# Flying unit for a four-rope stadium camera

**Who and why**
- A small outside-broadcast hire firm films sport from above the pitch. It owns the winches, ropes and control desk.
- It needs the camera robot that hangs from the four ropes: a body with a stabilised pan, roll and tilt head.
- Premium product: picture and safety come before cost. 10 units a year.

**Payload**
- 2/3-inch box camera and zoom lens, together up to 4 kg.
- Camera 190 × 86 × 138 mm, with two 1/4-20 sockets 70 mm apart in its base. Lens and hood reach 230 mm ahead of the lens mount.

**Movement**
- Pan without end; tilt from straight down to 80° up; roll 25° each way; 120°/s on each axis.
- The head stays upright while the body leans up to 30°.

**Ropes**
- 3 mm aramid with an optical fibre inside, ending in a steel barrel 10 mm across and 40 mm long.
- Each pulls up to 600 N, up to 25° above the body's plane, and must swing freely 50° either way, sideways and up or down.
- A rope end comes off on site with hand tools.

**Size and mass**
- At most 26 kg ready to fly, 1.4 m across opposite rope attachments, and 950 mm high with the body level, at any tilt of the camera.

**Power and signals**
- Runs on the firm's V-mount batteries: 14.4 V, 144 Wh, 115 × 72 × 58 mm, 0.72 kg.
- 6 hours at an average of 75 W. A battery can be changed with the picture on.
- Video and control travel by the ropes' fibres.

**Safety**
- No single broken part may drop the head, camera or lens.
- A stop signal or a lost link cuts power to the head's motors; the camera stays on.

**Environment**
- Outdoors, -10 to 40 °C, with dew. In rain it flies under a fabric cover.

# The design

**What the ropes do to the body**

At 25°, four ropes at 600 N lift 4 × 600 × sin 25° = 1,014 N. The heaviest unit allowed weighs 255 N. I therefore take two load cases: 600 N along each rope, and 1,000 N hung on the neck.

The ropes could be fixed to the corners of the body. A 390 mm square box has its corners 276 mm from the centre. With arms on the diagonals the pull acts at 507 mm, so a tipping moment needs only about half the difference in rope pull. The 1.4 m limit would allow some 590 mm, but every millimetre adds bending. I stop at 507.

A folded sheet box could carry the pull, but then every window and battery opening would weaken the load path. I put the load into a cross milled from 20 mm titanium plate, Ti-6Al-4V, and leave the sheet metal as a cover. Each leg is a 38 × 20 channel. Upward bending is worst at the holes for the arm's inner pin, where a section modulus of about 1,000 mm³ is left: 254 N × 377 mm gives 96 MPa, against a yield of about 830.

The arms are 22 × 12 mm bars of the same titanium, each held in its channel by two pins, so they come out for transport. At the channel's mouth a rope pulling 25° up gives 254 N × 257 mm / 528 mm³ = 124 MPa.

Sideways pulls decide the metal. They bring the arms to 215 MPa, the channel's walls to 230 and its web to about 400. Aluminium 7075 would be lighter by 1.5 kg, but its fatigue limit is near 160. Titanium's is near 500.

At each arm's tip a forked knuckle turns on an upright bolt and carries the rope clamp on a cross bolt. Both joints run on bronze bushes. The rope's barrel drops into an open pocket in the clamp and bears on the pocket's end: 600 N on about 41 mm² is 15 MPa. A lid with four screws shuts it in. The fibre leaves by a slot and runs to a plug on the arm.

**Keeping the head upright**

The head's own motors could correct the lean, but roll would then need 30 + 25 = 55° each way, and pan would turn about a leaning axis. I let the head hang instead. A ball joint would allow that, but it would also let the head twist and would give a damper nothing to hold. So I use two equal yokes, crossed, with a 75 mm link between their pins.

With its mass about 0.3 m down, the head swings with a period near 2π√(0.3/9.81) = 1.1 s, which would show in the picture. An adjustable rotary damper on each pin is there to calm that; its setting is to be tested. The link lands on a urethane buffer at 35° and on metal at 40°.

The 12 mm stainless pins run in sealed flanged bearings. With the body level, 1,000 N puts 500 N × 7.6 mm on each side of a pin, or 22 MPa. At 30° of lean the link's offset loads one side of the upper pin with about 1,110 N, or 50 MPa.

**Three axes without gears**

Gears would allow smaller motors, but 0.1° of backlash moves the aim by 87 mm at 50 m. A balanced head needs torque mainly to accelerate, so all three axes are direct drives.

Pan and roll each have a 76 × 26 mm frameless motor, 2 N m rated and 4.5 peak. Taking 11 kg at a 0.2 m radius of gyration, pan has 0.44 kg m² and reaches 120°/s in about 0.5 s at rated torque. Tilt has an 8 mm stack on each side of the camera, 1.3 N m together. A 4 kg payload 6 mm off its axis asks for 0.24 N m.

All four drives use the same caps, 61807 bearings and encoders. There are no brakes, so the head goes limp without power.

The roll drive sits behind the camera, out of shot. A milled C-shaped arm could reach it from the pan unit, but it would waste a large block. Bent 18 × 2 mm tubes do it with less metal. I use two pairs, so that the roll drive is held at both ends: a plate on the inner tubes and a bar on the outer ones, 51 mm apart. Taking 8 kg at 0.25 m, the four tubes see 20 N m / (4 × 363 mm³) = 14 MPa if they share it.

Two U-shaped tubes, one above and one below the tilt axis, carry the tilt drives. The camera rides on a dovetail between them and slides fore and aft until it balances. The curved tubes slide in their hangers to balance the whole head about the pan axis.

**Power, picture and stop**

Six hours at 75 W is 450 Wh. Three batteries hold 432, so I need four: 576 Wh. They stand in two opposite faces of the body, wired as two series pairs of 28.8 V. Diodes join the pairs, so one carries on while the other is opened.

The motors' rail passes through two stop relays in series. The camera and the link are fed separately. A fibre converter in the body opens the relays on a stop signal or loss of light.

Cable loops pass the neck, and a capsule slip ring inside the pan shaft takes power, data and video through the endless joint. The roll axis has loops of cable. Camera power and video cross the tilt through a smaller slip ring.

**Making ten a year**

Ten units pay for no moulds or dies. Brackets, yokes and tube clamps are milled from 6061, the rope fittings from 7075, the load frame and arms from titanium. Housings and shafts are turned, and each housing's seats are cut in one chucking. Tubes are bent in the T4 temper and then aged to T6. The body's sheet is laser-cut 5052, bent where it needs walls. The side boxes are milled from solid because they cool three of the four motor drivers. The boxes under the pan unit and the two sensor boxes are sintered nylon.

I build the cradle between its tilt drives, clamp on the U-tubes and roll drive, then the curved tubes, the pan unit and the neck. The body goes on next and the camera last. The side boxes open on the frame, and their leads lie in slit seals with the plugs on.

**Check against the brief**

- Payload of 4 kg: met on the motors' torque, 0.24 of 1.3 N m, once it is slid to within 6 mm of balance. There is no trim sideways or in height, but the rated torques hold 4 kg 33 mm off the tilt axis and 51 mm off the roll axis. The 86 mm camera fits the cradle's 113, on screws 70 mm apart.
- Pan endless, tilt 100° down and 90° up, roll ±30°: met. With the camera fully forward the hood passes the tube clamps by only 9 mm.
- 120°/s: to be tested.
- Lean of 30°: met, 35° on each neck axis before the buffer.
- Rope swing of 50°: met, 60° each way.
- Rope pull of 600 N: not shown yet, and to be tested. A sideways pull presses the arm on the channel's 7.9 mm wall. I estimate about 150 MPa at its root over the goals and 230 at the field's extreme edge. The 6 mm web that joins the walls takes the same bending: 230 × (7.9 / 6)² = 399 MPa. The arms reach 215 MPa at a corner when a rope pulls 25° up and 50° sideways. These are the weak spots under repeated load. All stay below the titanium's fatigue limit near 500, but the channel's inside corners are drawn sharp, and a stress raised there by a quarter brings the web to it. Before release the web must be thickened and the corners rounded, with the arms' edges chamfered to clear them; the test must then repeat the sideways pull and look for cracks there. Titanium rubbing on titanium also frets, which can halve its fatigue limit to 250. That is below the web's 399 and too near the walls' estimated 230 and the arms' 215. Walls and arms must therefore be thickened too, the arms go in with molybdenum disulphide paste, and the test must look for cracks at the channel's mouth too, on arm and wall.
- Rope end off with hand tools: met, four screws and one plug.
- Mass of 26 kg: to be weighed. I budgeted 20 kg; the pieces add up to an estimated 24.3 with the 3.4 kg camera and lens of the model, before the cables and the second paths are added. A 4 kg payload makes it 24.9, which leaves 1.1 kg for both and the thicker cross and arms. These have to be added up before release, and any excess cut from other pieces.
- 1.4 m across: met, 2 × (475 + 32 + 112) = 1,238 mm.
- 950 mm high: met, about 860 at the worst tilt with the body level.
- Six hours: met on rated capacity, 576 / 75 = 7.7 h. The 75 W is to be measured, and so is the run at -10 °C, where the batteries must still give 78% of their rating.
- Battery change with the picture on: met by the paired supply. One pair gives 75 W at 2.6 A, and its plates take 12. The head must rest meanwhile, as all four motors at their peaks would draw up to 14.8.
- Video and control by fibre: met by the converter, with 3G-SDI, CAN and a port for each rope.
- Stabilised picture: to be tested. Sensors sit on the cradle and the pan disc, but the motors' control has yet to be worked out.
- No single failure drops anything: missed. Safety wires bridge the neck and hold camera and lens, and the pan shaft's collar traps its housing if a bearing breaks. But no wire can cross an endless joint, so the pan shaft, housing, disc and drum have no second path. Nor has the load frame's hub, and no wire backs up the roll shaft or the cradle. These need a proof load and regular inspection. Before release each must also get a second path that holds the load if it breaks; round the pan joint that means a catch ring that runs clear, not a wire. Where they anchor, and how they clear the roll and tilt, has still to be worked out; the model lacks these second paths. A broken arm or rope fitting leaves three ropes; how far the unit then sinks must be worked out with the winches.
- Stop signal: met by two relays, either of which cuts the motors' rail but not the camera's 12 V.
- -10 to 40 °C and dew: to be tested. The head's boxes are sealed, save for a small dew hole in each pan box's lid, and the boards varnished, but camera, lens, batteries and the body's vents are open, so rain needs the cover.
- Cost: not costed.

design.py (build123d, millimetres) builds the pieces and their assembly, and ends with product, the parts list, where each made piece names the folder of its shop programs. Its other words: bodies: what moves as one, the first standing still; joins: how the copies of a body hold; joints: a tree, each at 0 in the pose drawn; stops: copies that meet at the end of a range; cables: drawn only; order: each copy with the way it comes from, and how far; show: about six seconds of the product at work; stands: false if it is held, hung or bolted down; mounted: what a wall, door or bench holds; part_of: the larger machine; yearly: how many are made in a year; spec: the ratings, loads, sizes and flows of such a product; drives: what moves each axis; tools: tool points with their payload. Part 1 of 4:

FILE: design.py
"""Flying unit of a four-rope stadium camera: dolly, damped neck, and a direct-drive pan, roll and tilt head."""
from collections import defaultdict
from math import cos, radians, sin, tan

from build123d import *


# ---------------------------------------------------------------- axes and pose
ROLL_HEIGHT = 97  # roll axis over the lowest point
TILT_X = -106
FRAME_TRIM = 17  # the curved tubes are slid back in their hangers until the head balances about the pan axis
NECK_Z, NECK_LINK = 392, 75
BASE_TURN, LOWER_LEAN, UPPER_LEAN = -5, -18, -6
ARM_ANGLES = (225, 315, 45, 135)
ROPE_ANGLES = ((-13, 13), (7, 10), (-2, 19), (4, 25))  # yaw and pitch of each rope clamp
ROLL_RANGE, TILT_DOWN, TILT_UP, NECK_RANGE, ROPE_RANGE, OVERRUN = 30, 100, 90, 35, 60, 3
CLEAR = {2.5: 2.9, 3: 3.4, 4: 4.5, 5: 5.5}  # ISO 273 clearance holes
LEAD_IN, DOWEL_SLIP = 0.5, 3.03
CABLE_BUSHES = {"Bed grommet": (8, 5, 8), "Tube grommet": (14, 11, 6)}  # hole, bore, length

# ---------------------------------------------------------------- direct drives
LONG_STACK, SHORT_STACK = 26, 8
STATOR_D, STATOR_BORE, STATOR_Z, END_TURN, ROTOR_SEAT = 76, 48, 15, 5, 38
HOUSING_D, FLANGE_D, FLANGE_L, CAP_HUB_D = 81, 90, 14, 56
JOURNAL, BEARING_D, BEARING_W, BEARING_Z = 35, 47, 7, 2  # 61807
SEAL_BORE, SHOULDER_BORE, SHAFT_BORE, PLATE_BORE = 35.6, 44, 18, 40
RING_Z, SPIGOT_Z, HOUSING_END, CAP_FACE, DRIVE_END = 16, 26, 28, 32, 36  # each plus the stack
SPRING_GAP, END_FLOAT, ENCODER_GAP, READ_HEAD_H = 1.5, 0.3, 0.8, 2.7  # a knock closes the end float long before the encoder's gap
THRUST_RING_T, CAP_GROOVE = SPRING_GAP - END_FLOAT, 1.5
LEAD_SLOT_Z, MOTOR_LEAD_Z, ENCODER_LEAD_Z = 15, 19, 24  # each plus the stack
LEAD_SLOT_W = 8
SHAFT_ENDS = {"Pan": (8, 7), "Roll": (8, 11), "Tilt": (3, 4)}  # past the front and the back of the drive
PILOT_DEPTH, SHAFT_PCR, MOUNT_PCR, CAP_PCR, STOP_R = 2, 13.25, 30, 41.5, 33
ENCODER_SCREWS = [(30, -10), (30, 10)]
BUFFER_D, BUFFER_H = 9, 5

# ---------------------------------------------------------------- tube frame
TUBE_D, TUBE_WALL = 18, 2
TUBE_Y, TUBE_FRONT, TUBE_FOOT = 58, -66 - FRAME_TRIM, -48
OUTER_TUBE, INNER_TUBE = (236, 305, 170), (185, 270, 120)  # x of the leg, z of the top, bend radius
FRAME_Y, FRAME_Z, FRAME_FRONT, FRAME_BEND = 116, 62, -149, 50
UPPER_BACK, LOWER_BACK, HARNESS_TIE_Y = 160, 261, 50
CLAMP_W, CLAMP_HALF, CLAMP_SCREW, CLAMP_GAP, CLAMP_EAR, SADDLE = 10, 19, 15, 0.5, 7, 12
PLATE_WEB, PLATE_CLAMP, ROLL_PLATE_R, CHEEK_R = 5, 36, 46, 42
ROLL_X = INNER_TUBE[0] - SADDLE + PLATE_WEB
BRACKET_R, FRONT_SPREAD, REAR_SPREAD, BRACKET_SEAT = 20, 35, 15, -5
ROLL_STOP_Z = 15
ROLL_STOP_Y = (BRACKET_R + BUFFER_D / 2 + ROLL_STOP_Z * sin(radians(ROLL_RANGE + OVERRUN))) / cos(radians(ROLL_RANGE + OVERRUN))
BAR_H, BAR_HALF, BAR_EYE, BAR_PINCH, BAR_SLIT, BAR_BORE, BAR_EYE_D = 15, 78, 46, 72.5, 1.5, 37, TUBE_D + 0.03
SPACER_Z, SPACER_T, COLLAR_Z, COLLAR_D = 55, 8, -29, 26
HUB_COVER_D, HUB_COVER_H, HUB_COVER_PCR, HUB_CAP_T = 56, 12, 24, 0.5

# ---------------------------------------------------------------- pan unit
DISC_D, DISC_Z, DISC_RIM, DISC_T, DISC_TOP_D = 177, 345, 4, 8, 152
DISC_HUB_D, DISC_HUB_H = 38, 2  # centres the yoke, and keeps rain on the disc out of the shaft
DRUM_D, DRUM_Z, DRUM_H, DRUM_FLOOR, DRUM_WELL = 168, 327, 17, 4, 86
PAN_Z = DRUM_Z + DRUM_H - PLATE_WEB
HANGER_CLAMP, HANGER_T, HANGER_SCREW_Z, HANGER_SCREWS = 50, 13, -6, (-36, 0, 36)
TWIN = (OUTER_TUBE[1] - INNER_TUBE[1]) / 2
TWIN_Z, TWIN_SPAN, TWIN_SCREWS = INNER_TUBE[1] + TWIN - DRUM_Z, (-37, 37), (-TWIN - CLAMP_SCREW, 0, TWIN + CLAMP_SCREW)
PAN_CAPSULE, TILT_CAPSULE, TILT_CAPSULE_Z, CAPSULE_STUB, CAPSULE_SCREW = (22, 52, 8), (12.5, 26, 7), 10, 6, 3.5  # slip rings: diameter, length, rotor's diameter
TETHER_LOW, TETHER_HIGH = (0, -38), (0, -42)
TETHER_EYE = 11

# ---------------------------------------------------------------- boxes
BOARD_T, BOARD_R = 1.6, 2
BOARD, BOARD_HOLES = (50, 60), (42, 52)
SENSOR_BOARD, SENSOR_HOLES = (50, 34), (43, 27)
POWER_BOARD, POWER_HOLES, POWER_AT = (120, 100), (110, 90), (-97, 0)
PLUGS = {"Bus plug": (15.6, 7.4, 10, 8), "Motor plug": (12.6, 4.4, 10, 8), "Signal plug": (10.8, 4.2, 5, 3), "Lens plug": (13.3, 4.2, 5, 3),
         "Power plug": (10.2, 5.2, 14, 9)}  # wide, high, on and past the board
PLUG_PEGS = {"Bus plug": (3, [(-4.6, -2.35), (-4.6, 2.35)]), "Motor plug": (3, [(-4.6, 0)]), "Power plug": (1.9, [(-13.1, -2.5), (-13.1, 2.5)])}  # holes in the board, from its edge
DRIVER_PLUGS = {"motor": ("Motor plug", 0, 15), "bus": ("Bus plug", 0, -0.5), "encoder": ("Signal plug", 0, -15.5), "link": ("Bus plug", 180, 0.5)}  # kind, edge, place along it
STABILISER_PLUGS = {"bus": ("Bus plug", 0, -4), "branch": ("Bus plug", 0, 13.5), "link": ("Bus plug", 180, 1), "lens": ("Lens plug", 180, -15)}
RECLOCKER_PLUGS, RECLOCKER_JACK, COAX_PLUG_L = {"supply": ("Signal plug", 0, -15)}, 11, 20
SENSOR_PLUGS = {"bus": ("Bus plug", 0, 0), "link": ("Bus plug", 180, 0)}
POWER_PLUGS = {"battery 1": ("Power plug", 270, -25), "battery 2": ("Power plug", 270, 5), "battery 3": ("Power plug", 90, -5), "battery 4": ("Power plug", 90, 25),
               "switch": ("Power plug", 0, 26), "bus": ("Bus plug", 0, 6), "converter": ("Bus plug", 0, -13), "stop": ("Signal plug", 0, -31)}
SIDE_BOX, SIDE_BOX_X, SIDE_WALL, SIDE_LID_T, SIDE_BOSS, SIDE_BOARD_X = (176, 100, 24), 36, 2, 2.5, 5, 42
SIDE_CORNERS, SIDE_CLIPS, CLIP_NOTCH = (167, 91), (120, 91), (10.6, 18.6)
SEAL_SPAN, SEAL_SILL, SEAL_HOLE_Z, SEAL_HOLES = (-22, 38), SIDE_BOSS + 0.5, 10, (-15, 0, 15, 32)
SEAL_T, SEAL_SQUEEZE = 5, 2  # the lid and the cables squeeze the seals by 10 to 28%
SEAL_BORES = {"Cable seal": dict(zip(SEAL_HOLES, (3, 3.6, 3, 2.1))), "Bus seal": {-STABILISER_PLUGS["bus"][2]: 5, -STABILISER_PLUGS["branch"][2]: 4.2}}
PORT_W, PORT_H, PORT_HOLE, PORT_SQUEEZE = 12, 14, 6.5, 5  # the notches of the printed boxes, and their foam
ROUND_COVER_D, ROUND_COVER_T, ROUND_COVER_PCR, HATCH_D = 76, 1.5, 33, 56
PAN_BOX, PAN_BOX_X, PAN_BOX_CORNERS, PAN_BOX_BOSS, PAN_BOX_SCREWS = (88, 66, 24), 90, (80, 58), 10.5, [(-12, 20), (12, 20)]
PAN_BOX_PORT_Z, PAN_BOX_SEAT, PAN_BOX_BOW, PAN_LID_T, PRINT_WALL, PILOT_L = PAN_BOX[2] - PORT_H + PORT_HOLE, 4, 9, 1.5, 2.5, 8.5
SENSOR_BOX, SENSOR_BOSS, SENSOR_EARS, SENSOR_EAR_T = (56, 40, 22), 10, [(-32, -14), (32, 14)], 3
SENSOR_HOOD, SENSOR_VENT, DISC_SENSOR_Y, CRADLE_SENSOR_X = (80, 22), (-10, -12), 48, -29

# ---------------------------------------------------------------- payload and its cradle
CRADLE_T, CRADLE_R, CRADLE_LEG, CRADLE_SCREWS = 8, 38, 56, (-20, 0, 20)
TILT_Y = FRAME_Y - CLAMP_GAP - PLATE_WEB
CRADLE_Y = TILT_Y - SHORT_STACK - DRIVE_END - SHAFT_ENDS["Tilt"][1] + PILOT_DEPTH - CRADLE_T  # inner face
BED_Z, BED_T, BED_FLOOR, BED_CABLE, BED_EYE, BED_DOWELS = -62, 9, 7, (-119, 37), (-122, -36), (-10, 10)
DOVETAIL_X, DOVETAIL_W, DOVETAIL_T, DOVETAIL_LAND = (-203, 52), 60, 10, 1
DOVETAIL_TOP = DOVETAIL_W / 2 - DOVETAIL_T + DOVETAIL_LAND
JAW_X, JAW_L, JAW_Y, JAW_H, JAW_SCREW_Y, JAW_SCREWS = -68, 70, (24.5, 54), 8, 35, (-25, 25)
JAW_RELIEF, JAW_LIFT, DISC_STACK = 0.5, 0.5, 3  # the loose jaw stands on its heel and on the flank, and its shoulder screws let it lift only so far
JAW_SHOULDER = BED_FLOOR + JAW_RELIEF + JAW_LIFT
CAMERA_SCREWS, DOVETAIL_STOPS, LENS_REST_X, LENS_REST_SCREW = (-58, 12), (-160, 30), -194, 16
LEAD_SAG = 50  # the camera's leads hang slack behind the side box, so that it can slide to its stops
CAMERA_SCREW_L, CAMERA_SOCKET = 9.5, 6  # ISO 1222: the screw stands 4.5 out of the plate
LENS_REST_H = 16
CAMERA, CAMERA_FRONT, OPTICAL_Z = (190, 86, 130), -96, 2
CAMERA_FOOT = BED_Z + BED_FLOOR + DOVETAIL_T
LENS_BARREL, LENS_RINGS = 70, {"Iris": (30, 42, 66), "Zoom": (58, 84, 74), "Focus": (112, 160, 74)}  # from, to, diameter

# ---------------------------------------------------------------- neck
YOKE_AXIS, YOKE_BASE, YOKE_R, YOKE_IN, YOKE_OUT, YOKE_SCREWS = NECK_Z - DISC_Z - DISC_T, 11, 27, 21, 29, (24, 42)
LINK_W, LINK_END, LINK_WINDOW = 40, 11, 28
LEAD_WAY_W, LEAD_WAY_H = 12, 9
PIN_D, NECK_BEARING_D, NECK_BEARING_W, NECK_FLANGE = 12, 24, 6, 1.5  # F6901
PIN_SEAT = YOKE_OUT + NECK_FLANGE + 0.1  # with the end play of each side
NECK_SPACER, NECK_SPACER_D = PIN_SEAT - NECK_BEARING_W - LINK_W / 2, 15
PIN_HEAD, PIN_TANG, PIN_FLATS, PIN_THREAD, PIN_FLAT = 2.5, 8, 8, 16, (10, 0.8)
NECK_STOP_T, NECK_STOP_H, NECK_OVERRUN = 6, 13, 5  # the link's end lands flat on the buffer, and on metal 5 degrees before the damper's end
NECK_BUFFER_W, NECK_BUFFER_Z, NECK_BUFFER_SEAT = 20, 3, 5
DAMPER_SCREWS, NAME_PLATE, NAME_PLATE_Z, NAME_PLATE_SCREWS = [(-19.5, 11), (19.5, 11)], (50, 14, 0.5), 8, (-22, 22)

# ---------------------------------------------------------------- dolly
DOLLY_W, WALL_H, SHEET, SHELL_T, BEND_R = 390, 80, 1.2, 1, 1.5
CROSS_Z, CROSS_T, CROSS_W, CROSS_R, CROSS_HUB = -8, 20, 38, 250, 50
SHELL_WALL_L = DOLLY_W - 2 * (BEND_R + SHELL_T) - 1
FLOOR_Z = CROSS_Z + CROSS_T
DECK_Z = FLOOR_Z + SHEET
SKIRT_L, FLOOR_SCREWS, ARM_PINS = 320, (32, 235), (130, 195)
COUPLERS, COUPLER_D, COUPLER_L, FIBRE_PLUG_L, COUPLER_TIES = (315, 300, 290, 370), 9, 36, 20, (-11, 11)  # the fibre couplers, along each arm
RIB_APEX, RIB_CROSS, RIB_EDGE, RIB_W, RIB_T = 78, 145, 173, 5, 2.5
ARM_W, ARM_T, ARM_ROOT, ARM_TIP, ARM_PIN_D = 22, 12, 118, 475, 6
PIVOT_D, BUSH_D, BUSH_L, BUSH_FLANGE, BUSH_RIM, FORK_PLAY = 8, 10, 5, 1, 15, 0.3
KNUCKLE_L, KNUCKLE_W, KNUCKLE_H = 32, 40, 25
ROPE_D, ROPE_SLEEVE, ROPE_CLAMP_L, ROPE_CLAMP_H, ROPE_LID_L, ROPE_LID_T = 3, 30, 112, 24, 54, 7
ROPE_SPLIT, ROPE_LID_X = ROPE_CLAMP_H / 2 - ROPE_LID_T, ROPE_CLAMP_L - ROPE_LID_L
ROPE_STEP_X = ROPE_LID_X - 0.3
ROPE_LID_SCREWS = [(x, y) for x in (68, 93) for y in (-8, 8)]
FERRULE_D, FERRULE_L, FERRULE_X, FERRULE_PLAY, FIBRE_EXIT, ROPE_GROOVE = 10, 40, 62, 0.3, 47, ROPE_D + 0.6
POST_W, POST_H, POST_SCREWS = 15, 50, (24, 40)
POST_AT = DOLLY_W / 2 - SHELL_T - POST_W / 2
BAY_X, BAY_W, BAY_H, BAY_Y, BATTERY_X = 87.5, 145, 75, 139, (-97.5, 77.5)
BATTERY, WEDGE_PLATE_T, WEDGE_SCREWS, BATTERY_DROP = (115, 72, 58), 12, (90, 48), -2.5
PLUNGERS, PLUNGER_HOLE, PLUNGER_STROKE = [(x + BATTERY[0] / 2 + 4, -183) for x in BATTERY_X], 8, 10  # each bars a battery's way off its wedge
WALL_L, WALL_FLANGE, WALL_HOLE, WALL_RIVETS, WALL_NUTS = 382, 18, 11, (-160, -60, 60, 160), (-150, 0, 150)
PANEL_X, PANEL_L, PANEL_FLANGE_L, PANEL_RIVETS, SIDE_WINDOW = 178, 272, 236, (-100, 0, 100), (256, 60)
CONVERTER, CONVERTER_AT, CONVERTER_SCREWS, SWITCH_AT = (190, 36, 90), (-28, 13), (178, 20), (100, -6)
SKID, SKID_X, SKID_POST, SKID_POSTS = (84, 300, 2), 143, 22, [(x, s * y) for x, y in ((112, 44), (150, 105)) for s in (-1, 1)]
GLAND_AT, VIDEO_AT, SOCKET_AT, FIBRE_HOLE, FIBRE_HOLE_D = (50, -96), (26, -84), (0, -108), (116, 29), 11

LOW = (Align.CENTER, Align.CENTER, Align.MIN)
HIGH = (Align.CENTER, Align.CENTER, Align.MAX)
CUT = Mode.SUBTRACT


# ================================================================ features that many pieces share
def polar(radius, angle):
    return radius * cos(radians(angle)), radius * sin(radians(angle))


def circle_of(radius, count, first=0):
    return [polar(radius, first + 360 * k / count) for k in range(count)]


def corners(size, at=(0, 0)):
    return [(at[0] + a * size[0] / 2, at[1] + b * size[1] / 2) for a in (-1, 1) for b in (-1, 1)]


def turned_by(point, angle):
    return tuple(Vector(*point).rotate(Axis.Z, angle))[:2]


def holes(points, d, start, end, plane=Plane.XY, mode=CUT):
    """Round holes square to the plane, between two heights over it."""
    with Locations(plane.offset(min(start, end))), Locations(*points):
        Cylinder(d / 2, abs(end - start), align=LOW, mode=mode)


def bosses(points, d, start, end, plane=Plane.XY):
    holes(points, d, start, end, plane, Mode.ADD)


def countersinks(points, d, hole, face, inward, plane=Plane.XY):
    with Locations(plane.offset(face)), Locations(*points):
        Cone(d / 2, hole / 2, (d - hole) / 2, align=LOW, rotation=(0 if inward > 0 else 180, 0, 0), mode=CUT)


def block(xs, ys, zs, mode=Mode.ADD):
    with Locations((sum(xs) / 2, sum(ys) / 2, sum(zs) / 2)):
        Box(abs(xs[1] - xs[0]), abs(ys[1] - ys[0]), abs(zs[1] - zs[0]), mode=mode)


def pad(size, radius, start, end, at=((0, 0),), plane=Plane.XY, mode=Mode.ADD):
    """A rounded rectangle, raised or sunk between two heights over the plane."""
    with BuildSketch(plane.offset(start)) as outline:
        with Locations(*at):
            RectangleRounded(size[0], size[1], radius)
    extrude(outline.sketch, end - start, dir=plane.z_dir, mode=mode)


def lathe(outside, inside=None):
    """A body of revolution about Z; both profiles are (diameter, z) with z rising."""
    inside = inside or [(0, outside[0][1]), (0, outside[-1][1])]
    with BuildSketch(Plane.XZ) as half:
        Polygon(*[(d / 2, z) for d, z in outside + inside[::-1]], align=None)
    revolve(half.sketch, Axis.Z)


def chamfered(d, start, end, by=LEAD_IN):
    """The profile of a shaft with both ends chamfered; a negative size gives a bore."""
    return [(d - 2 * by, start), (d, start + abs(by)), (d, end - abs(by)), (d - 2 * by, end)]


def inside_corners(sketch):  # these are rounded for the mill
    face = sketch.sketch_local.face()
    return [v for v in sketch.vertices() if sum(face.is_inside(Vector(v) + Vector(*p)) for p in circle_of(0.2, 16, 5)) > 9]


def tube_grooves(places, length, plane):
    holes([(p, 0) for p in places], TUBE_D, -length / 2, length / 2, plane)


SHAFT_SCREWS, SHAFT_DOWEL = circle_of(SHAFT_PCR, 4, 45), [(SHAFT_PCR, 0)]
MOUNT_SCREWS, CAP_SCREWS, CENTRE = circle_of(MOUNT_PCR, 4, 45), circle_of(CAP_PCR, 6, 30), [(0, 0)]


def shaft_seat(face, through, dowels=SHAFT_DOWEL):
    """Pilot recess, screw holes and dowel hole for a drive shaft's end, from the underside at face."""
    holes(CENTRE, JOURNAL + 0.05, face, face + PILOT_DEPTH)
    holes(SHAFT_SCREWS, CLEAR[4], face, through)
    holes(dowels, 3.2, face, face + PILOT_DEPTH + 3.5)


def sector_pockets(inner, outer, rib, turn, start, end):
    with BuildSketch(Plane.XY.offset(start)) as pockets:
        Circle(outer)
        Circle(inner, mode=CUT)
        for angle in (turn, turn + 90):
            Rectangle(3 * outer, rib, rotation=angle, mode=CUT)
        fillet(pockets.vertices(), 7)
    extrude(pockets.sketch, end - start, dir=(0, 0, 1), mode=CUT)


def flange(reach, length, height, thickness, turn):
    """A bent-up edge of a sheet that lies on z = 0: its outside stands at reach; a negative height bends it down."""
    up, bend = (1 if height > 0 else -1), BEND_R + thickness
    with BuildSketch(Plane.XZ.rotated((0, 0, turn))) as section:
        with Locations((reach - bend, bend if up > 0 else -BEND_R)):
            Circle(bend)
            Circle(BEND_R, mode=CUT)
            Rectangle(bend, bend, align=(Align.MIN, Align.MAX if up > 0 else Align.MIN), mode=Mode.INTERSECT)
            with Locations((BEND_R, 0)):
                Rectangle(thickness, abs(height) - bend, align=(Align.MIN, Align.MIN if up > 0 else Align.MAX))
    extrude(section.sketch, length / 2, both=True)


# ================================================================ drives
def housing_profile(stack):
    end, seat = stack + HOUSING_END, BEARING_Z + BEARING_W
    pilot = [(PLATE_BORE - 1.05, -PILOT_DEPTH), (PLATE_BORE - 0.05, LEAD_IN - PILOT_DEPTH), (PLATE_BORE - 0.05, 0)]
    outside = [*pilot, (HOUSING_D - 2, 0), (HOUSING_D, 1), (HOUSING_D, end - FLANGE_L), *chamfered(FLANGE_D, end - FLANGE_L, end)]
    inside = [(SEAL_BORE, -PILOT_DEPTH), (SEAL_BORE, 1.5), (SHOULDER_BORE, 1.5), (SHOULDER_BORE, BEARING_Z), (BEARING_D, BEARING_Z), (BEARING_D, seat - LEAD_IN), (BEARING_D + 1, seat),
              (STATOR_D - 3, seat), (STATOR_D - 3, STATOR_Z), (STATOR_D, STATOR_Z), (STATOR_D, end - LEAD_IN), (STATOR_D + 1, end)]
    return outside, inside


def drive_housing(stack):
    end = stack + HOUSING_END
    with BuildPart() as housing:
        lathe(*housing_profile(stack))
        holes(MOUNT_SCREWS, 4, 0, BEARING_Z + BEARING_W)
        holes(CAP_SCREWS, 3, end - 11.5, end)
        block((STATOR_D / 2 - 1, FLANGE_D), (-LEAD_SLOT_W / 2, LEAD_SLOT_W / 2), (stack + LEAD_SLOT_Z, end), CUT)  # the leads are laid in with their plugs on
    return housing.part


def make_long_housing():
    return drive_housing(LONG_STACK)


def make_short_housing():
    return drive_housing(SHORT_STACK)


def make_lead_seal():
    with BuildPart() as seal:  # slit from the top through both holes; drawn closed
        block((-LEAD_SLOT_W / 2, LEAD_SLOT_W / 2), (LEAD_SLOT_Z - SEAL_SQUEEZE / 2, HOUSING_END + SEAL_SQUEEZE / 2), (0, SEAL_T))
        holes([(0, MOTOR_LEAD_Z), (0, ENCODER_LEAD_Z)], 3, 0, SEAL_T)
    return seal.part


def cap_profile():
    spigot, face, end = HOUSING_END - SPIGOT_Z, CAP_FACE - SPIGOT_Z, DRIVE_END - SPIGOT_Z
    outside = [(STATOR_D - 1.03, 0), (STATOR_D - 0.03, LEAD_IN), (STATOR_D - 0.03, spigot), *chamfered(FLANGE_D, spigot, face), (CAP_HUB_D, face), (CAP_HUB_D, end - 1), (CAP_HUB_D - 2, end)]
    seat = BEARING_D + 0.02  # this bearing slides under its spring
    inside = [(seat + 1, 0), (seat, LEAD_IN), (seat, BEARING_W + SPRING_GAP), (SEAL_BORE, BEARING_W + SPRING_GAP), (SEAL_BORE, end)]
    return outside, inside


def make_drive_cap():
    with BuildPart() as cap:
        lathe(*cap_profile())
        for points, d in ((CAP_SCREWS, CLEAR[3]), (ENCODER_SCREWS, 2.5), ([(-STOP_R, 0)], 4)):
            holes(points, d, 0, CAP_FACE - SPIGOT_Z)
        with BuildSketch(Plane.XY.offset(CAP_FACE - SPIGOT_Z)):  # cooling grooves
            for first in (45, 195):
                with PolarLocations(34, 9, first, 135):
                    SlotOverall(8, 3.5)
        extrude(amount=-CAP_GROOVE, mode=CUT)
    return cap.part


def make_thrust_ring():
    with BuildPart() as washer:  # inside the wave spring: the bearing's inner ring meets it under a knock
        bosses(CENTRE, 41.5, 0, THRUST_RING_T)
        holes(CENTRE, 36, 0, THRUST_RING_T)
    return washer.part


def shaft_profile(axis):
    stack = SHORT_STACK if axis == "Tilt" else LONG_STACK
    start, end = -SHAFT_ENDS[axis][0], stack + DRIVE_END + SHAFT_ENDS[axis][1]
    front, back, seat = BEARING_Z + BEARING_W, stack + SPIGOT_Z, ROTOR_SEAT - 0.05
    outside = [(JOURNAL - 1, start), (JOURNAL, start + LEAD_IN), (JOURNAL, front), (ROTOR_SEAT, front), (ROTOR_SEAT + 4, front + 2), (ROTOR_SEAT + 4, STATOR_Z - 1), (seat, STATOR_Z - 1),
               (seat, back - LEAD_IN), (seat - 1, back), (JOURNAL, back), (JOURNAL, end - LEAD_IN), (JOURNAL - 1, end)]
    inside, (capsule, length, _) = chamfered(SHAFT_BORE, start, end, -LEAD_IN), PAN_CAPSULE
    if axis == "Pan":  # the slip ring goes in from below
        inside[2:] = [(SHAFT_BORE, end - length), (capsule + 0.1, end - length), (capsule + 0.1, end - LEAD_IN), (capsule + 1.1, end)]
    return outside, inside


def drive_shaft(axis, flanged, tapped=11):
    outside, inside = shaft_profile(axis)
    with BuildPart() as shaft:
        lathe(outside, inside)
        for end, inward in flanged:
            face = outside[end][1]
            holes(SHAFT_SCREWS, 4, face, face + tapped * inward)
            holes([(-inward * SHAFT_PCR, 0)], 3, face, face + 5 * inward)
        if axis == "Pan":
            holes([(0, outside[-1][1] - CAPSULE_SCREW)], 4, 0, JOURNAL, Plane.YZ)
    return shaft.part


def make_pan_shaft():
    return drive_shaft("Pan", [(0, 1)], 15)  # its collar is wider than the housing's bore, so that the head stays on if a bearing breaks


def make_roll_shaft():
    return drive_shaft("Roll", [(0, 1), (-1, -1)])


def make_tilt_shaft():
    return drive_shaft("Tilt", [(-1, -1)])


def stator(stack):
    with BuildPart() as wound:
        lathe(chamfered(STATOR_D - 0.05, 0, stack), [(STATOR_BORE, 0), (STATOR_BORE, stack)])
        with PolarLocations(30.5, 12, 0):  # the coils of the twelve teeth
            with Locations((0, 0, stack / 2)):
                Box(9, 11, stack + 2 * END_TURN)
    return wound.part


def rotor(stack):
    with BuildPart() as magnets:
        lathe(chamfered(STATOR_BORE - 1, 0, stack + 2), chamfered(ROTOR_SEAT, 0, stack + 2, -LEAD_IN))
    return magnets.part


def make_encoder_ring():
    top = SPIGOT_Z - READ_HEAD_H - ENCODER_GAP - RING_Z
    with BuildPart() as ring:
        lathe([(42, 0), (42, top - 2), (54, top - 2), (54, top)], [(ROTOR_SEAT, 0), (ROTOR_SEAT, top)])
    return ring.part


def make_encoder_head():
    with BuildPart() as head:
        block((24.5, 34), (-13, 13), (-BOARD_T, 0))
        block((24.5, 28), (-4, 4), (-READ_HEAD_H, -BOARD_T))
        block((30, 36), (-4, 4), (-4, 0))
        holes(ENCODER_SCREWS, CLEAR[2.5], -BOARD_T, 0)
    return head.part


def ring(outer, bore, width, edge=0.4):
    with BuildPart() as plain:
        lathe(chamfered(outer, 0, width, edge), chamfered(bore, 0, width, -edge))
    return plain.part


def make_wave_spring():
    with BuildPart() as spring:  # drawn as the room that its waves take
        lathe([(BEARING_D - 1, -0.2), (BEARING_D - 1, SPRING_GAP)], [(42, -0.2), (42, SPRING_GAP)])
    return spring.part


def slip_ring(d, length, rotor_d):
    with BuildPart() as capsule:  # without a flange; the leads leave both end faces
        lathe(chamfered(d, -length, 0))
        holes(CENTRE, rotor_d + 0.1, -20, 0)
        holes(CENTRE, rotor_d + 2.1, -20, -3)
    return capsule.part


def slip_ring_rotor(d):
    with BuildPart() as spindle:  # its leads turn it, so that nothing loads its bearings
        bosses(CENTRE, d, -20, CAPSULE_STUB)
        bosses(CENTRE, d + 2, -20, -3)
    return spindle.part


def make_stop_buffer():
    with BuildPart() as rubber:  # a cap stretched over a screw's head, which takes the load
        bosses(CENTRE, BUFFER_D, 0, BUFFER_H)
        holes(CENTRE, 6.4, 0, 4)
    return rubber.part


# ================================================================ tube frame
def bent_tube(points, radius, pinned=()):
    with BuildPart() as tube:
        with BuildLine() as path:
            FilletPolyline(*points, radius=radius)
        with BuildSketch(Plane(points[0], z_dir=Vector(points[1]) - Vector(points[0]))):
            Circle(TUBE_D / 2)
            Circle(TUBE_D / 2 - TUBE_WALL, mode=CUT)
        sweep(path=path.line)
        for z in pinned:
            holes([(0, z)], 4.2, points[-1][0], points[-1][0] + TUBE_D, Plane.YZ)
    return tube.part


def curved_path(x, z, radius):
    return [(TUBE_FRONT, 0, z), (x, 0, z), (x, 0, TUBE_FOOT)], radius


def frame_path(back):
    return [(FRAME_FRONT, -FRAME_Y, 0), (back, -FRAME_Y, 0), (back, FRAME_Y, 0), (FRAME_FRONT, FRAME_Y, 0)], FRAME_BEND


def make_outer_tube():
    return bent_tube(*curved_path(*OUTER_TUBE), pinned=[COLLAR_Z + SPACER_T / 2])


def make_inner_tube():
    return bent_tube(*curved_path(*INNER_TUBE))


def make_upper_frame_tube():
    return bent_tube(*frame_path(UPPER_BACK))


def make_lower_frame_tube():
    return bent_tube(*frame_path(LOWER_BACK))


def make_tube_plug():
    with BuildPart() as plug:
        bore = TUBE_D - 2 * TUBE_WALL
        ribs = [p for z in (-8, -5.5, -3) for p in ((bore - 2, z), (bore + 0.5, z + 0.7), (bore + 0.5, z + 1), (bore - 2, z + 1))]
        lathe(ribs + [(bore - 2, 0), (TUBE_D, 0), (TUBE_D, 1), (TUBE_D - 3, 2.5)])
        holes(CENTRE, bore - 4, -8, 1.3)
    return plug.part


def make_clamp_cap():
    with BuildPart() as cap:
        with BuildSketch(Plane.XZ) as section:
            Circle(SADDLE)
            Rectangle(2 * CLAMP_HALF, 2 * CLAMP_EAR)
            fillet(inside_corners(section), 2.5)
            Circle(TUBE_D / 2, mode=CUT)
            with Locations((0, CLAMP_GAP)):
                Rectangle(3 * CLAMP_HALF, 2 * SADDLE, align=(Align.CENTER, Align.MAX), mode=CUT)
        extrude(amount=CLAMP_W / 2, both=True)
        holes([(-CLAMP_SCREW, 0), (CLAMP_SCREW, 0)], CLEAR[4], 0, CLAMP_EAR)
    return cap.part


def make_twin_cap():
    with BuildPart() as cap:
        block(TWIN_SPAN, (-CLAMP_W / 2, CLAMP_W / 2), (CLAMP_GAP, SADDLE))
        fillet(cap.edges().filter_by(Axis.Y).group_by(Axis.Z)[-1], 2)
        tube_grooves((-TWIN, TWIN), CLAMP_W, Plane.XZ)
        holes([(x, 0) for x in TWIN_SCREWS], 4, 0, SADDLE)
    return cap.part


def drive_plate(half, radius, web, sunk, threads):
    """An H-shaped plate that carries a drive between two tubes, which lie along X on z = 0."""
    saddles = corners((2 * PLATE_CLAMP, 2 * half))
    with BuildPart() as plate:
        with BuildSketch(Plane.XY.offset(web)) as outline:
            Circle(radius)
            with Locations((-PLATE_CLAMP, 0), (PLATE_CLAMP, 0)):
                Rectangle(CLAMP_W, 2 * (half + CLAMP_HALF))
            fillet([v for v in inside_corners(outline) if abs(v.X) < PLATE_CLAMP], 5.5)
        extrude(amount=PLATE_WEB)
        for x, y in saddles:
            block((x - CLAMP_W / 2, x + CLAMP_W / 2), (y - CLAMP_HALF, y + CLAMP_HALF), (-SADDLE, -CLAMP_GAP))
        tube_grooves((-half, half), 3 * PLATE_CLAMP, Plane.YZ)
        holes([(x, y + s) for x, y in saddles for s in (-CLAMP_SCREW, CLAMP_SCREW)], 4, -SADDLE, 0)
        holes(CENTRE, PLATE_BORE, -SADDLE, 0)  # takes the housing's pilot
        holes(MOUNT_SCREWS, CLEAR[4], -SADDLE, 0)
        countersinks(MOUNT_SCREWS, 9, CLEAR[4], *sunk)
        holes(*threads, web, web + PLATE_WEB)
    return plate.part


ROLL_STOPS = [(-ROLL_STOP_Z, -ROLL_STOP_Y), (-ROLL_STOP_Z, ROLL_STOP_Y)]
HUB_SCREWS = circle_of(HUB_COVER_PCR, 6, 30)


def make_roll_plate():
    return drive_plate(TUBE_Y, ROLL_PLATE_R, -SADDLE, (-SADDLE, 1), (ROLL_STOPS, 4))


def make_cheek():
    return drive_plate(FRAME_Z, CHEEK_R, -CLAMP_GAP - PLATE_WEB, (-CLAMP_GAP, -1), (HUB_SCREWS, 3))


def roll_bracket(spread):
    """An arch from the roll shaft's end to two saddles on a frame tube, which lies along Y on z = 0."""
    tip, gap = FRAME_Z + CLAMP_HALF, 2 * spread - CLAMP_W
    crotch = 24 if spread < BRACKET_R else FRAME_Z - 11
    with BuildPart() as bracket:
        with BuildSketch(Plane.XY.offset(-SADDLE)) as outline:
            Circle(BRACKET_R)
            Rectangle(FRAME_Z, 2 * BRACKET_R, align=(Align.MIN, Align.CENTER))
            with Locations((FRAME_Z, 0)):
                Rectangle(2 * CLAMP_HALF, 2 * spread + CLAMP_W)
            with Locations((crotch, 0)):
                Rectangle(tip, gap, align=(Align.MIN, Align.CENTER), mode=CUT)
            fillet(inside_corners(outline), 5.5)
        extrude(amount=SADDLE - CLAMP_GAP)
        if spread > BRACKET_R:
            pad((20, 26), 5.5, -SADDLE, 0, [(33, 0)], mode=CUT)
        tube_grooves([FRAME_Z], 3 * spread + CLAMP_W, Plane.XZ)
        holes(corners((2 * CLAMP_SCREW, 2 * spread), (FRAME_Z, 0)), 4, -SADDLE, 0)
        shaft_seat(-SADDLE, 0)
        holes(SHAFT_SCREWS, 8, BRACKET_SEAT, 0)
    return bracket.part


def make_front_bracket():
    return roll_bracket(FRONT_SPREAD)


def make_rear_bracket():
    return roll_bracket(REAR_SPREAD)


def make_hub_cap():
    with BuildPart() as cap:
        bosses(CENTRE, 2 * BRACKET_R, 0, HUB_CAP_T)
        block((0, 23), (-BRACKET_R, BRACKET_R), (0, HUB_CAP_T))
    return cap.part


def make_cross_bar():
    across, eyes = (-BAR_H / 2, BAR_H / 2), [(-TUBE_Y, 0), (TUBE_Y, 0)]
    with BuildPart() as bar:
        with BuildSketch(Plane.XY.offset(5)) as outline:
            Circle(BAR_BORE / 2 + 4.5)
            Rectangle(BAR_H, 2 * BAR_HALF)
            fillet(inside_corners(outline), 5.5)
        extrude(amount=SADDLE - 5)
        for s in (-1, 1):
            block(across, (s * 31, s * BAR_EYE), (0, SADDLE))
            block(across, (s * BAR_EYE, s * BAR_HALF), (-SADDLE, SADDLE))
            block(across, (s * TUBE_Y, s * BAR_HALF), (-BAR_SLIT / 2, BAR_SLIT / 2), CUT)
            holes([(0, s * CAP_PCR)], CLEAR[3], 0, SADDLE)
            holes([(0, s * BAR_PINCH)], CLEAR[4], 0, SADDLE)
            holes([(0, s * BAR_PINCH)], 4, -SADDLE, 0)
        holes(eyes, BAR_EYE_D, *across, Plane.YZ)
        countersinks(eyes, BAR_EYE_D + 2, BAR_EYE_D, across[0], 1, Plane.YZ)
        holes(CENTRE, BAR_BORE, 0, SADDLE)
    return bar.part


def make_tube_spacer():
    pitch = OUTER_TUBE[0] - INNER_TUBE[0]
    with BuildPart() as spacer:
        with BuildSketch():
            SlotCenterToCenter(pitch, 2 * SADDLE)
            SlotOverall(24, 15, mode=CUT)
        extrude(amount=SPACER_T)
        holes([(-pitch / 2, 0), (pitch / 2, 0)], TUBE_D + 0.2, 0, SPACER_T)
    return spacer.part


COLLAR_PROFILE = chamfered(COLLAR_D, 0, SPACER_T), chamfered(TUBE_D + 0.1, 0, SPACER_T, -LEAD_IN)


def make_stop_collar():
    with BuildPart() as collar:
        lathe(*COLLAR_PROFILE)
        holes([(0, SPACER_T / 2)], 4, 0, COLLAR_D, Plane.YZ)
    return collar.part


def make_hub_cover():
    with BuildPart() as cover:
        bosses(CENTRE, HUB_COVER_D, 0, HUB_COVER_H)
        holes(CENTRE, 40, 0, HUB_COVER_H - 2)
        block((0, HUB_COVER_D), (-8, 8), (0, HUB_COVER_H - 2), CUT)
        holes(HUB_SCREWS, CLEAR[3], 0, HUB_COVER_H)
    return cover.part


def make_p_clip():
    reach = FRAME_Z - SIDE_CLIPS[1] / 2
    with BuildPart() as clip:  # band, lining and both tabs are drawn as one
        bosses(CENTRE, TUBE_D + 4, -5, 5, Plane.YZ)
        block((-5, 5), (-reach - 4.5, 0), (TUBE_D / 2, TUBE_D / 2 + 2))
        tube_grooves([0], 10, Plane.YZ)
        holes([(0, -reach)], CLEAR[3], 0, TUBE_D)
    return clip.part


# ================================================================ pan unit
DISC_TOP = DISC_T + DISC_HUB_H
DISC_PROFILE = ([*chamfered(DISC_D, 0, DISC_RIM), (DISC_TOP_D + 4, DISC_RIM), (DISC_TOP_D, DISC_T), (DISC_HUB_D - 0.2, DISC_T), (DISC_HUB_D - 0.2, DISC_TOP - LEAD_IN), (DISC_HUB_D - 1.2, DISC_TOP)],
                [(JOURNAL + 1.05, 0), (JOURNAL + 0.05, LEAD_IN), (JOURNAL + 0.05, PILOT_DEPTH), (SHAFT_BORE, PILOT_DEPTH), (SHAFT_BORE, DISC_TOP - LEAD_IN), (SHAFT_BORE + 1, DISC_TOP)])
DISC_SENSOR_SCREWS = [(x, DISC_SENSOR_Y - y) for x, y in SENSOR_EARS]


def make_pan_disc():
    with BuildPart() as disc:
        lathe(*DISC_PROFILE)
        sector_pockets(32, 73, 10, 0, 0, 4.5)
        for points, d in ((SHAFT_SCREWS, CLEAR[4]), (SHAFT_DOWEL, 3.2), (corners(YOKE_SCREWS), 5), (DISC_SENSOR_SCREWS, 3), ([TETHER_LOW], 6)):
            holes(points, d, 0, DISC_TOP)
    return disc.part


DRUM_PROFILE = ([(DRUM_D - 4, 0), (DRUM_D - 2, 1), (DRUM_D - 2, 9), (DRUM_D, 10), (DRUM_D, DRUM_H - LEAD_IN), (DRUM_D - 1, DRUM_H)],
                [(DRUM_WELL + 1, 0), (DRUM_WELL, LEAD_IN), (DRUM_WELL, DRUM_H - PLATE_WEB), (PLATE_BORE, DRUM_H - PLATE_WEB), (PLATE_BORE, DRUM_H)])
DRUM_HANGER_SCREWS = [(x, s * (TUBE_Y - HANGER_SCREW_Z)) for s in (-1, 1) for x in HANGER_SCREWS]


def make_pan_drum():
    with BuildPart() as drum:
        lathe(*DRUM_PROFILE)
        sector_pockets(DRUM_WELL / 2 + 3, DRUM_D / 2 - 3.5, 4, 45, DRUM_FLOOR, DRUM_H)
        holes(MOUNT_SCREWS + DRUM_HANGER_SCREWS, CLEAR[4], 0, DRUM_H)
        countersinks(MOUNT_SCREWS, 9, CLEAR[4], DRUM_H, -1)
        holes(circle_of(52, 4, 15), CLEAR[4], 0, DRUM_FLOOR)  # a drain in each pocket
        holes([(s * (PAN_BOX_X - y), x) for s in (-1, 1) for x, y in PAN_BOX_SCREWS], 3, 0, DRUM_FLOOR)
    return drum.part


def make_tube_hanger():
    half, foot = HANGER_CLAMP + CLAMP_W / 2, TWIN_Z + TWIN_SPAN[0]
    with BuildPart() as hanger:
        block((-half, half), (foot, 0), (-HANGER_T, -CLAMP_GAP))
        pad((2 * HANGER_CLAMP - CLAMP_W, 100), 5.5, 3 - HANGER_T, 0, [(0, -60)], mode=CUT)
        pad((72, 40), 10, -HANGER_T, 0, [(0, TWIN_Z - 2)], mode=CUT)
        tube_grooves((TWIN_Z - TWIN, TWIN_Z + TWIN), 2 * half, Plane.YZ)
        holes([(s * HANGER_CLAMP, TWIN_Z + y) for s in (-1, 1) for y in TWIN_SCREWS], CLEAR[4], -HANGER_T, 0)
        holes([(x, HANGER_SCREW_Z) for x in HANGER_SCREWS], 4, 0, 10, Plane.XZ)
    return hanger.part


# ================================================================ boxes and boards
SIDE_BOARD_SCREWS = corners(BOARD_HOLES, (-SIDE_BOARD_X, 0)) + corners(BOARD_HOLES, (SIDE_BOARD_X, 0))
SIDE_LID_SCREWS = corners(SIDE_CORNERS) + [(0, -SIDE_CORNERS[1] / 2), (0, SIDE_CORNERS[1] / 2)]
CLIP_SEATS = corners((SIDE_CLIPS[0], SIDE_BOX[1]))  # the P-clips hold the tray itself, so that the lid comes off on the frame


def make_side_box():
    length, height, depth = SIDE_BOX
    with BuildPart() as tray:
        pad(SIDE_BOX, 4, 0, depth)
        with BuildSketch(Plane.XY.offset(SIDE_WALL)) as room:
            Rectangle(length - 2 * SIDE_WALL, height - 2 * SIDE_WALL)
            with Locations(*SIDE_LID_SCREWS):
                Circle(4, mode=CUT)
            with Locations(*CLIP_SEATS):
                RectangleRounded(CLIP_NOTCH[0] + 3, CLIP_NOTCH[1] + 3, 2, mode=CUT)
            fillet([v for v in room.vertices() if abs(v.X) > length / 2 - SIDE_WALL - 0.01 or abs(v.Y) > height / 2 - SIDE_WALL - 0.01], 5.5)
        extrude(amount=depth, mode=CUT)
        bosses(SIDE_BOARD_SCREWS, 5.5, SIDE_WALL, SIDE_BOSS)
        block((-length, length), SEAL_SPAN, (SEAL_SILL, depth), CUT)
        holes(SIDE_BOARD_SCREWS, 3, 0, SIDE_BOSS)
        holes(SIDE_LID_SCREWS + corners(SIDE_CLIPS), 3, depth - 11, depth)
    return tray.part


def box_seal(bores):
    with BuildPart() as seal:  # a knife slit from each hole to the top lets the lead in with its plug on; drawn closed
        block(SEAL_SPAN, (SEAL_SILL, SIDE_BOX[2] + SEAL_SQUEEZE), (0, SEAL_T))
        for x, d in bores.items():
            holes([(x, SEAL_HOLE_Z)], d, 0, SEAL_T)
    return seal.part


def make_cable_seal():
    return box_seal(SEAL_BORES["Cable seal"])


def make_bus_seal():
    return box_seal(SEAL_BORES["Bus seal"])


def make_side_lid():
    with BuildPart() as lid:
        pad(SIDE_BOX, 4, 0, SIDE_LID_T)
        pad(CLIP_NOTCH, 0.5, 0, SIDE_LID_T, CLIP_SEATS, mode=CUT)
        for points, d in ((SIDE_LID_SCREWS, CLEAR[3]), (CENTRE, HATCH_D), (circle_of(ROUND_COVER_PCR, 4, 45), 2.5)):
            holes(points, d, 0, SIDE_LID_T)
    return lid.part


def make_round_cover():
    with BuildPart() as cover:
        bosses(CENTRE, ROUND_COVER_D, 0, ROUND_COVER_T)
        holes(circle_of(ROUND_COVER_PCR, 4, 45), CLEAR[2.5], 0, ROUND_COVER_T)
    return cover.part


def pan_box_body(wall, start, end, mode=Mode.ADD):
    """The pan box's outline less a wall; its outer side is bowed."""
    length, width, _ = PAN_BOX
    with BuildSketch(Plane.XY.offset(start)) as outline:
        with Locations((0, width / 2 - PAN_BOX_BOW)):
            Circle(width - wall)
        Rectangle(length - 10, 2 * width, align=(Align.CENTER, Align.MAX), mode=Mode.INTERSECT)
        RectangleRounded(length - 2 * wall, width - 2 * wall, 4 - wall)
    extrude(outline.sketch, end - start, dir=(0, 0, 1), mode=mode)


def port_notches(ports, length, depth):
    """Open toward the lid, so that leads go in with their plugs on."""
    for s, y in ports:
        block((s * (length / 2 - PRINT_WALL), s * length), (y - PORT_W / 2, y + PORT_W / 2), (depth - PORT_H, depth), CUT)


def make_port_seal():
    with BuildPart() as seal:  # closed-cell foam, slit from the hole to the top; an empty hole is squeezed shut. Drawn unslit
        block((-PORT_W / 2, PORT_W / 2), (1 - PORT_SQUEEZE, PORT_H + 1), (0, PRINT_WALL))
        holes([(0, PORT_HOLE)], 2, 0, PRINT_WALL)
    return seal.part


PAN_BOX_PORTS, SENSOR_PORTS = [(-1, 0), *[(1, y) for y in SEAL_HOLES[:3]]], [(-1, 0), (1, 0)]


def make_pan_box():
    length, width, depth = PAN_BOX
    with BuildPart() as box:
        pan_box_body(0, 0, depth)
        pan_box_body(PRINT_WALL, PRINT_WALL, depth, CUT)
        bosses(corners(PAN_BOX_CORNERS), 7, 0, depth)
        bosses(corners(BOARD_HOLES), 7, 0, PAN_BOX_BOSS)
        block((-BOARD[0] / 2, BOARD[0] / 2), (0, width / 2), (0, PAN_BOX_SEAT))
        holes(corners(PAN_BOX_CORNERS), 2.2, depth - PILOT_L - 1, depth)
        holes(corners(BOARD_HOLES), 2.2, PAN_BOX_BOSS - PILOT_L, PAN_BOX_BOSS)
        holes(PAN_BOX_SCREWS, CLEAR[3], 0, PAN_BOX_SEAT)
        port_notches(PAN_BOX_PORTS, length, depth)
    return box.part


def make_pan_box_lid():
    with BuildPart() as lid:
        pan_box_body(0, 0, PAN_LID_T)
        holes(corners(PAN_BOX_CORNERS), CLEAR[3], 0, PAN_LID_T)
        holes([(0, -PAN_BOX[1] / 2)], 2, 0, PAN_LID_T)  # lets dew out
    return lid.part


def make_sensor_box():
    length, width, depth = SENSOR_BOX
    with BuildPart() as box:
        pad(SENSOR_BOX, 3, 0, depth)
        pad(SENSOR_HOOD, 3, depth - PORT_H - PRINT_WALL, depth)  # hoods over both plugs
        pad((12, 8), 3, depth - SENSOR_EAR_T, depth, [(x * 0.94, y) for x, y in SENSOR_EARS])
        pad((length - 2 * PRINT_WALL, width - 2 * PRINT_WALL), 1, PRINT_WALL, depth, mode=CUT)
        bosses(corners(SENSOR_HOLES), 6.5, 0, SENSOR_BOSS)
        pad([size - 2 * PRINT_WALL for size in SENSOR_HOOD], 1, depth - PORT_H, depth, mode=CUT)
        port_notches(SENSOR_PORTS, SENSOR_HOOD[0], depth)
        holes([SENSOR_VENT], 5, 0, PRINT_WALL)
        holes(corners(SENSOR_HOLES), 2.2, SENSOR_BOSS - PILOT_L, SENSOR_BOSS)
        holes(SENSOR_EARS, CLEAR[3], 0, depth)
    return box.part


def plug_place(size, edge, along):
    return Rot(0, 0, edge) * Pos(size[edge % 180 > 0] / 2, along, BOARD_T)


def bare_board(size, screws, plugs):
    with BuildPart() as board:
        pad(size, BOARD_R, 0, BOARD_T)
        holes(corners(screws), 3.2, 0, BOARD_T)
        for kind, edge, along in plugs.values():
            if kind in PLUG_PEGS:
                holes(PLUG_PEGS[kind][1], PLUG_PEGS[kind][0], -BOARD_T, 0, Plane(plug_place(size, edge, along)))
    return board.part


def make_driver_board():
    return bare_board(BOARD, BOARD_HOLES, DRIVER_PLUGS)


def make_stabiliser_board():
    return bare_board(BOARD, BOARD_HOLES, STABILISER_PLUGS)


def make_sensor_board():
    return bare_board(SENSOR_BOARD, SENSOR_HOLES, SENSOR_PLUGS)


def make_power_board():
    return bare_board(POWER_BOARD, POWER_HOLES, POWER_PLUGS)


def make_video_reclocker():
    with BuildPart() as module:
        add(bare_board(BOARD, BOARD_HOLES, {}))
        pad((2 * RECLOCKER_JACK, 36), 2, BOARD_T, 11)
        bosses([(0, PAN_BOX_PORT_Z - PAN_BOX_BOSS)], 6, -RECLOCKER_JACK - 5, RECLOCKER_JACK + 5, Plane.YZ)
    return module.part


def make_coax_plug():
    with BuildPart() as sleeve:
        lathe([(7.5, 0), (7.5, 11), (4.5, 13), (4.5, COAX_PLUG_L)])
        holes(CENTRE, 6, 0, 5)
    return sleeve.part


def plug(kind):
    """A latching plug in its keyed board socket; the board's edge is at x = 0."""
    wide, high, inner, outer = PLUGS[kind]
    with BuildPart() as pair:
        block((-inner, 0), (-wide / 2, wide / 2), (0, high))
        block((0, outer), (1 - wide / 2, wide / 2 - 1), (0.3, high - 0.3))
        block((-3, outer - 1), (-1.5, 1.5), (high - 0.3, high + 1))
    return pair.part


# ================================================================ cradle
STOP_SWEEP = 14  # half the angle that stop screw and buffer take up
TILT_STOPS = [polar(STOP_R, 180 - TILT_DOWN - OVERRUN - STOP_SWEEP), polar(STOP_R, 180 + TILT_UP + OVERRUN + STOP_SWEEP)]
BED_SCREW_Z = BED_Z + BED_FLOOR / 2

def make_cradle_side():
    with BuildPart() as side:
        with BuildSketch() as outline:
            Circle(CRADLE_R)
            Rectangle(CRADLE_LEG, -2 * BED_Z, mode=Mode.INTERSECT)
            Rectangle(CRADLE_LEG, 1 - BED_Z, align=(Align.CENTER, Align.MAX))
            fillet([v for v in outline.vertices() if v.Y > 1], 10)
        extrude(amount=CRADLE_T)
        shaft_seat(0, CRADLE_T, circle_of(SHAFT_PCR, 2))
        countersinks(SHAFT_SCREWS, 9, CLEAR[4], CRADLE_T, -1)  # flush, so that the lens slides past
        holes(CENTRE, CABLE_BUSHES["Tube grommet"][0], 0, CRADLE_T)
        holes([(x, BED_SCREW_Z) for x in BED_DOWELS], DOWEL_SLIP, 0, CRADLE_T)  # the dowels set both tilt shafts in line
        holes([(s * x, y) for s in (-1, 1) for x, y in TILT_STOPS], 4, 0, CRADLE_T)
        holes([(x, BED_SCREW_Z) for x in CRADLE_SCREWS], CLEAR[4], 0, CRADLE_T)
    return side.part


def make_cradle_bed():
    with BuildPart() as bed:
        with BuildSketch() as outline:
            for x, size in ((TILT_X, (CRADLE_LEG, 2 * CRADLE_Y)), (JAW_X, (JAW_L + 4, 2 * CRADLE_Y)), (CRADLE_SENSOR_X, (SENSOR_HOOD[0], SENSOR_BOX[1]))):
                with Locations((x, 0)):
                    Rectangle(*size)
            fillet(inside_corners(outline), 6.5)
        extrude(amount=BED_T)
        block((2 * TILT_X, -TILT_X), (-JAW_Y[1] - 0.1, JAW_Y[1] + 0.1), (BED_FLOOR, BED_T), CUT)
        pad((JAW_L, 8), 2, BED_FLOOR, BED_FLOOR + JAW_RELIEF, [(JAW_X, -JAW_SCREW_Y)])  # seat of the fixed jaw
        pad((42, 44), 8, 0, BED_T, [(-94, 0)], mode=CUT)
        holes([(JAW_X + x, -JAW_SCREW_Y) for x in JAW_SCREWS], CLEAR[4], 0, BED_T)
        holes([(JAW_X + x, JAW_SCREW_Y) for x in (0, *JAW_SCREWS)], CLEAR[5], 0, BED_T)
        holes([(CRADLE_SENSOR_X + x, y) for x, y in SENSOR_EARS], 3, 0, BED_T)
        holes([BED_CABLE], CABLE_BUSHES["Bed grommet"][0], 0, BED_T)
        holes([BED_EYE], 6, 0, BED_T)
        for s in (-1, 1):
            holes([(TILT_X + x, BED_FLOOR / 2) for x in CRADLE_SCREWS], 4, s * CRADLE_Y, s * (CRADLE_Y - 11), Plane.XZ)
            holes([(TILT_X + x, BED_FLOOR / 2) for x in BED_DOWELS], 3, s * CRADLE_Y, s * (CRADLE_Y - 5), Plane.XZ)
    return bed.part


def make_dovetail_plate():
    flank = [(DOVETAIL_W / 2, 0), (DOVETAIL_W / 2, DOVETAIL_LAND), (DOVETAIL_TOP, DOVETAIL_T)]
    with BuildPart() as plate:
        with BuildSketch(Plane.YZ.offset(DOVETAIL_X[0])):
            Polygon(*flank, *[(-y, z) for y, z in flank[::-1]], align=None)
        extrude(amount=DOVETAIL_X[1] - DOVETAIL_X[0])
        pad((80, 32), 8, 0, DOVETAIL_T, [(-112, 0)], mode=CUT)
        pad((46, 32), 8, 0, DOVETAIL_T, [(sum(CAMERA_SCREWS) / 2, 0)], mode=CUT)
        holes([(x, 0) for x in CAMERA_SCREWS], 6.8, 0, DOVETAIL_T)  # 1/4-20 camera screws, ISO 1222
        holes([(x, 0) for x in CAMERA_SCREWS], 14, 0, 5)
        holes([(x, 0) for x in DOVETAIL_STOPS], 4, 0, DOVETAIL_T)
        holes([(LENS_REST_X, s * LENS_REST_SCREW) for s in (-1, 1)], CLEAR[4], 0, DOVETAIL_T)
    return plate.part


JAW_TOE = DOVETAIL_W / 2 + DOVETAIL_LAND - JAW_RELIEF


def make_dovetail_clamp():
    nose, heel = JAW_Y
    with BuildPart() as jaw:
        with BuildSketch(Plane.YZ):
            Polygon((JAW_TOE, JAW_RELIEF), (heel - 3, JAW_RELIEF), (heel - 3, 0), (heel, 0), (heel, JAW_H), (nose, JAW_H), (nose, JAW_RELIEF + JAW_TOE - nose), align=None)
        extrude(amount=JAW_L / 2, both=True)
        holes([(x, JAW_SCREW_Y) for x in JAW_SCREWS], 4, 0, JAW_H)
        holes([(0, JAW_SCREW_Y)], 5, 0, JAW_H)
    return jaw.part


def make_lens_rest():
    with BuildPart() as rest:
        block((-CLAMP_W / 2, CLAMP_W / 2), (-DOVETAIL_TOP, DOVETAIL_TOP), (0, LENS_REST_H))
        holes([(0, OPTICAL_Z - CAMERA_FOOT)], LENS_BARREL + 3, -CLAMP_W, CLAMP_W, Plane.YZ)
        holes([(0, -LENS_REST_SCREW), (0, LENS_REST_SCREW)], 4, 0, 10)
    return rest.part


def make_lens_pad():
    with BuildPart() as strip:  # 2 thick, squeezed to 1.5
        bosses([(0, OPTICAL_Z - CAMERA_FOOT)], LENS_BARREL + 3, -CLAMP_W / 2, CLAMP_W / 2, Plane.YZ)
        holes([(0, OPTICAL_Z - CAMERA_FOOT)], LENS_BARREL - 1, -CLAMP_W, CLAMP_W, Plane.YZ)
        block((-CLAMP_W, CLAMP_W), (-DOVETAIL_TOP, DOVETAIL_TOP), (0, LENS_REST_H), Mode.INTERSECT)
    return strip.part


def make_lock_knob():
    with BuildPart() as knob:
        lathe([(5, -18), (5, 0), (10, 0), (10, 18), (18, 20), (18, 31), (16, 32)])
        holes(circle_of(10, 8), 4, 18, 32)
    return knob.part


def make_disc_spring():
    with BuildPart() as stack:  # five discs, squeezed from 3.75; drawn as the room that they take
        bosses(CENTRE, 10, 0, DISC_STACK)
        holes(CENTRE, 5.2, 0, DISC_STACK)
    return stack.part


def make_jaw_screw():
    with BuildPart() as bolt:
        lathe([(3.2, -JAW_SHOULDER - 8), (4, -JAW_SHOULDER - 7.6), (4, -JAW_SHOULDER), (5, -JAW_SHOULDER), (5, 0), (9, 0), (9, 3.5), (8, 4)])
        key_socket(2.5, 4, 2.4)
    return bolt.part


# ================================================================ payload, all bought
CAMERA_POWER, CAMERA_VIDEO, CAMERA_JACK, ELBOW_Z, ELBOW_TAIL = (-20, -10), (-20, 20), 11, 18, 14  # sockets on the back, and their angled plugs
CAMERA_LUG, LENS_LUG = (CAMERA[0] + 4, -36, -40), (39, 36, 80)  # for the safety wires
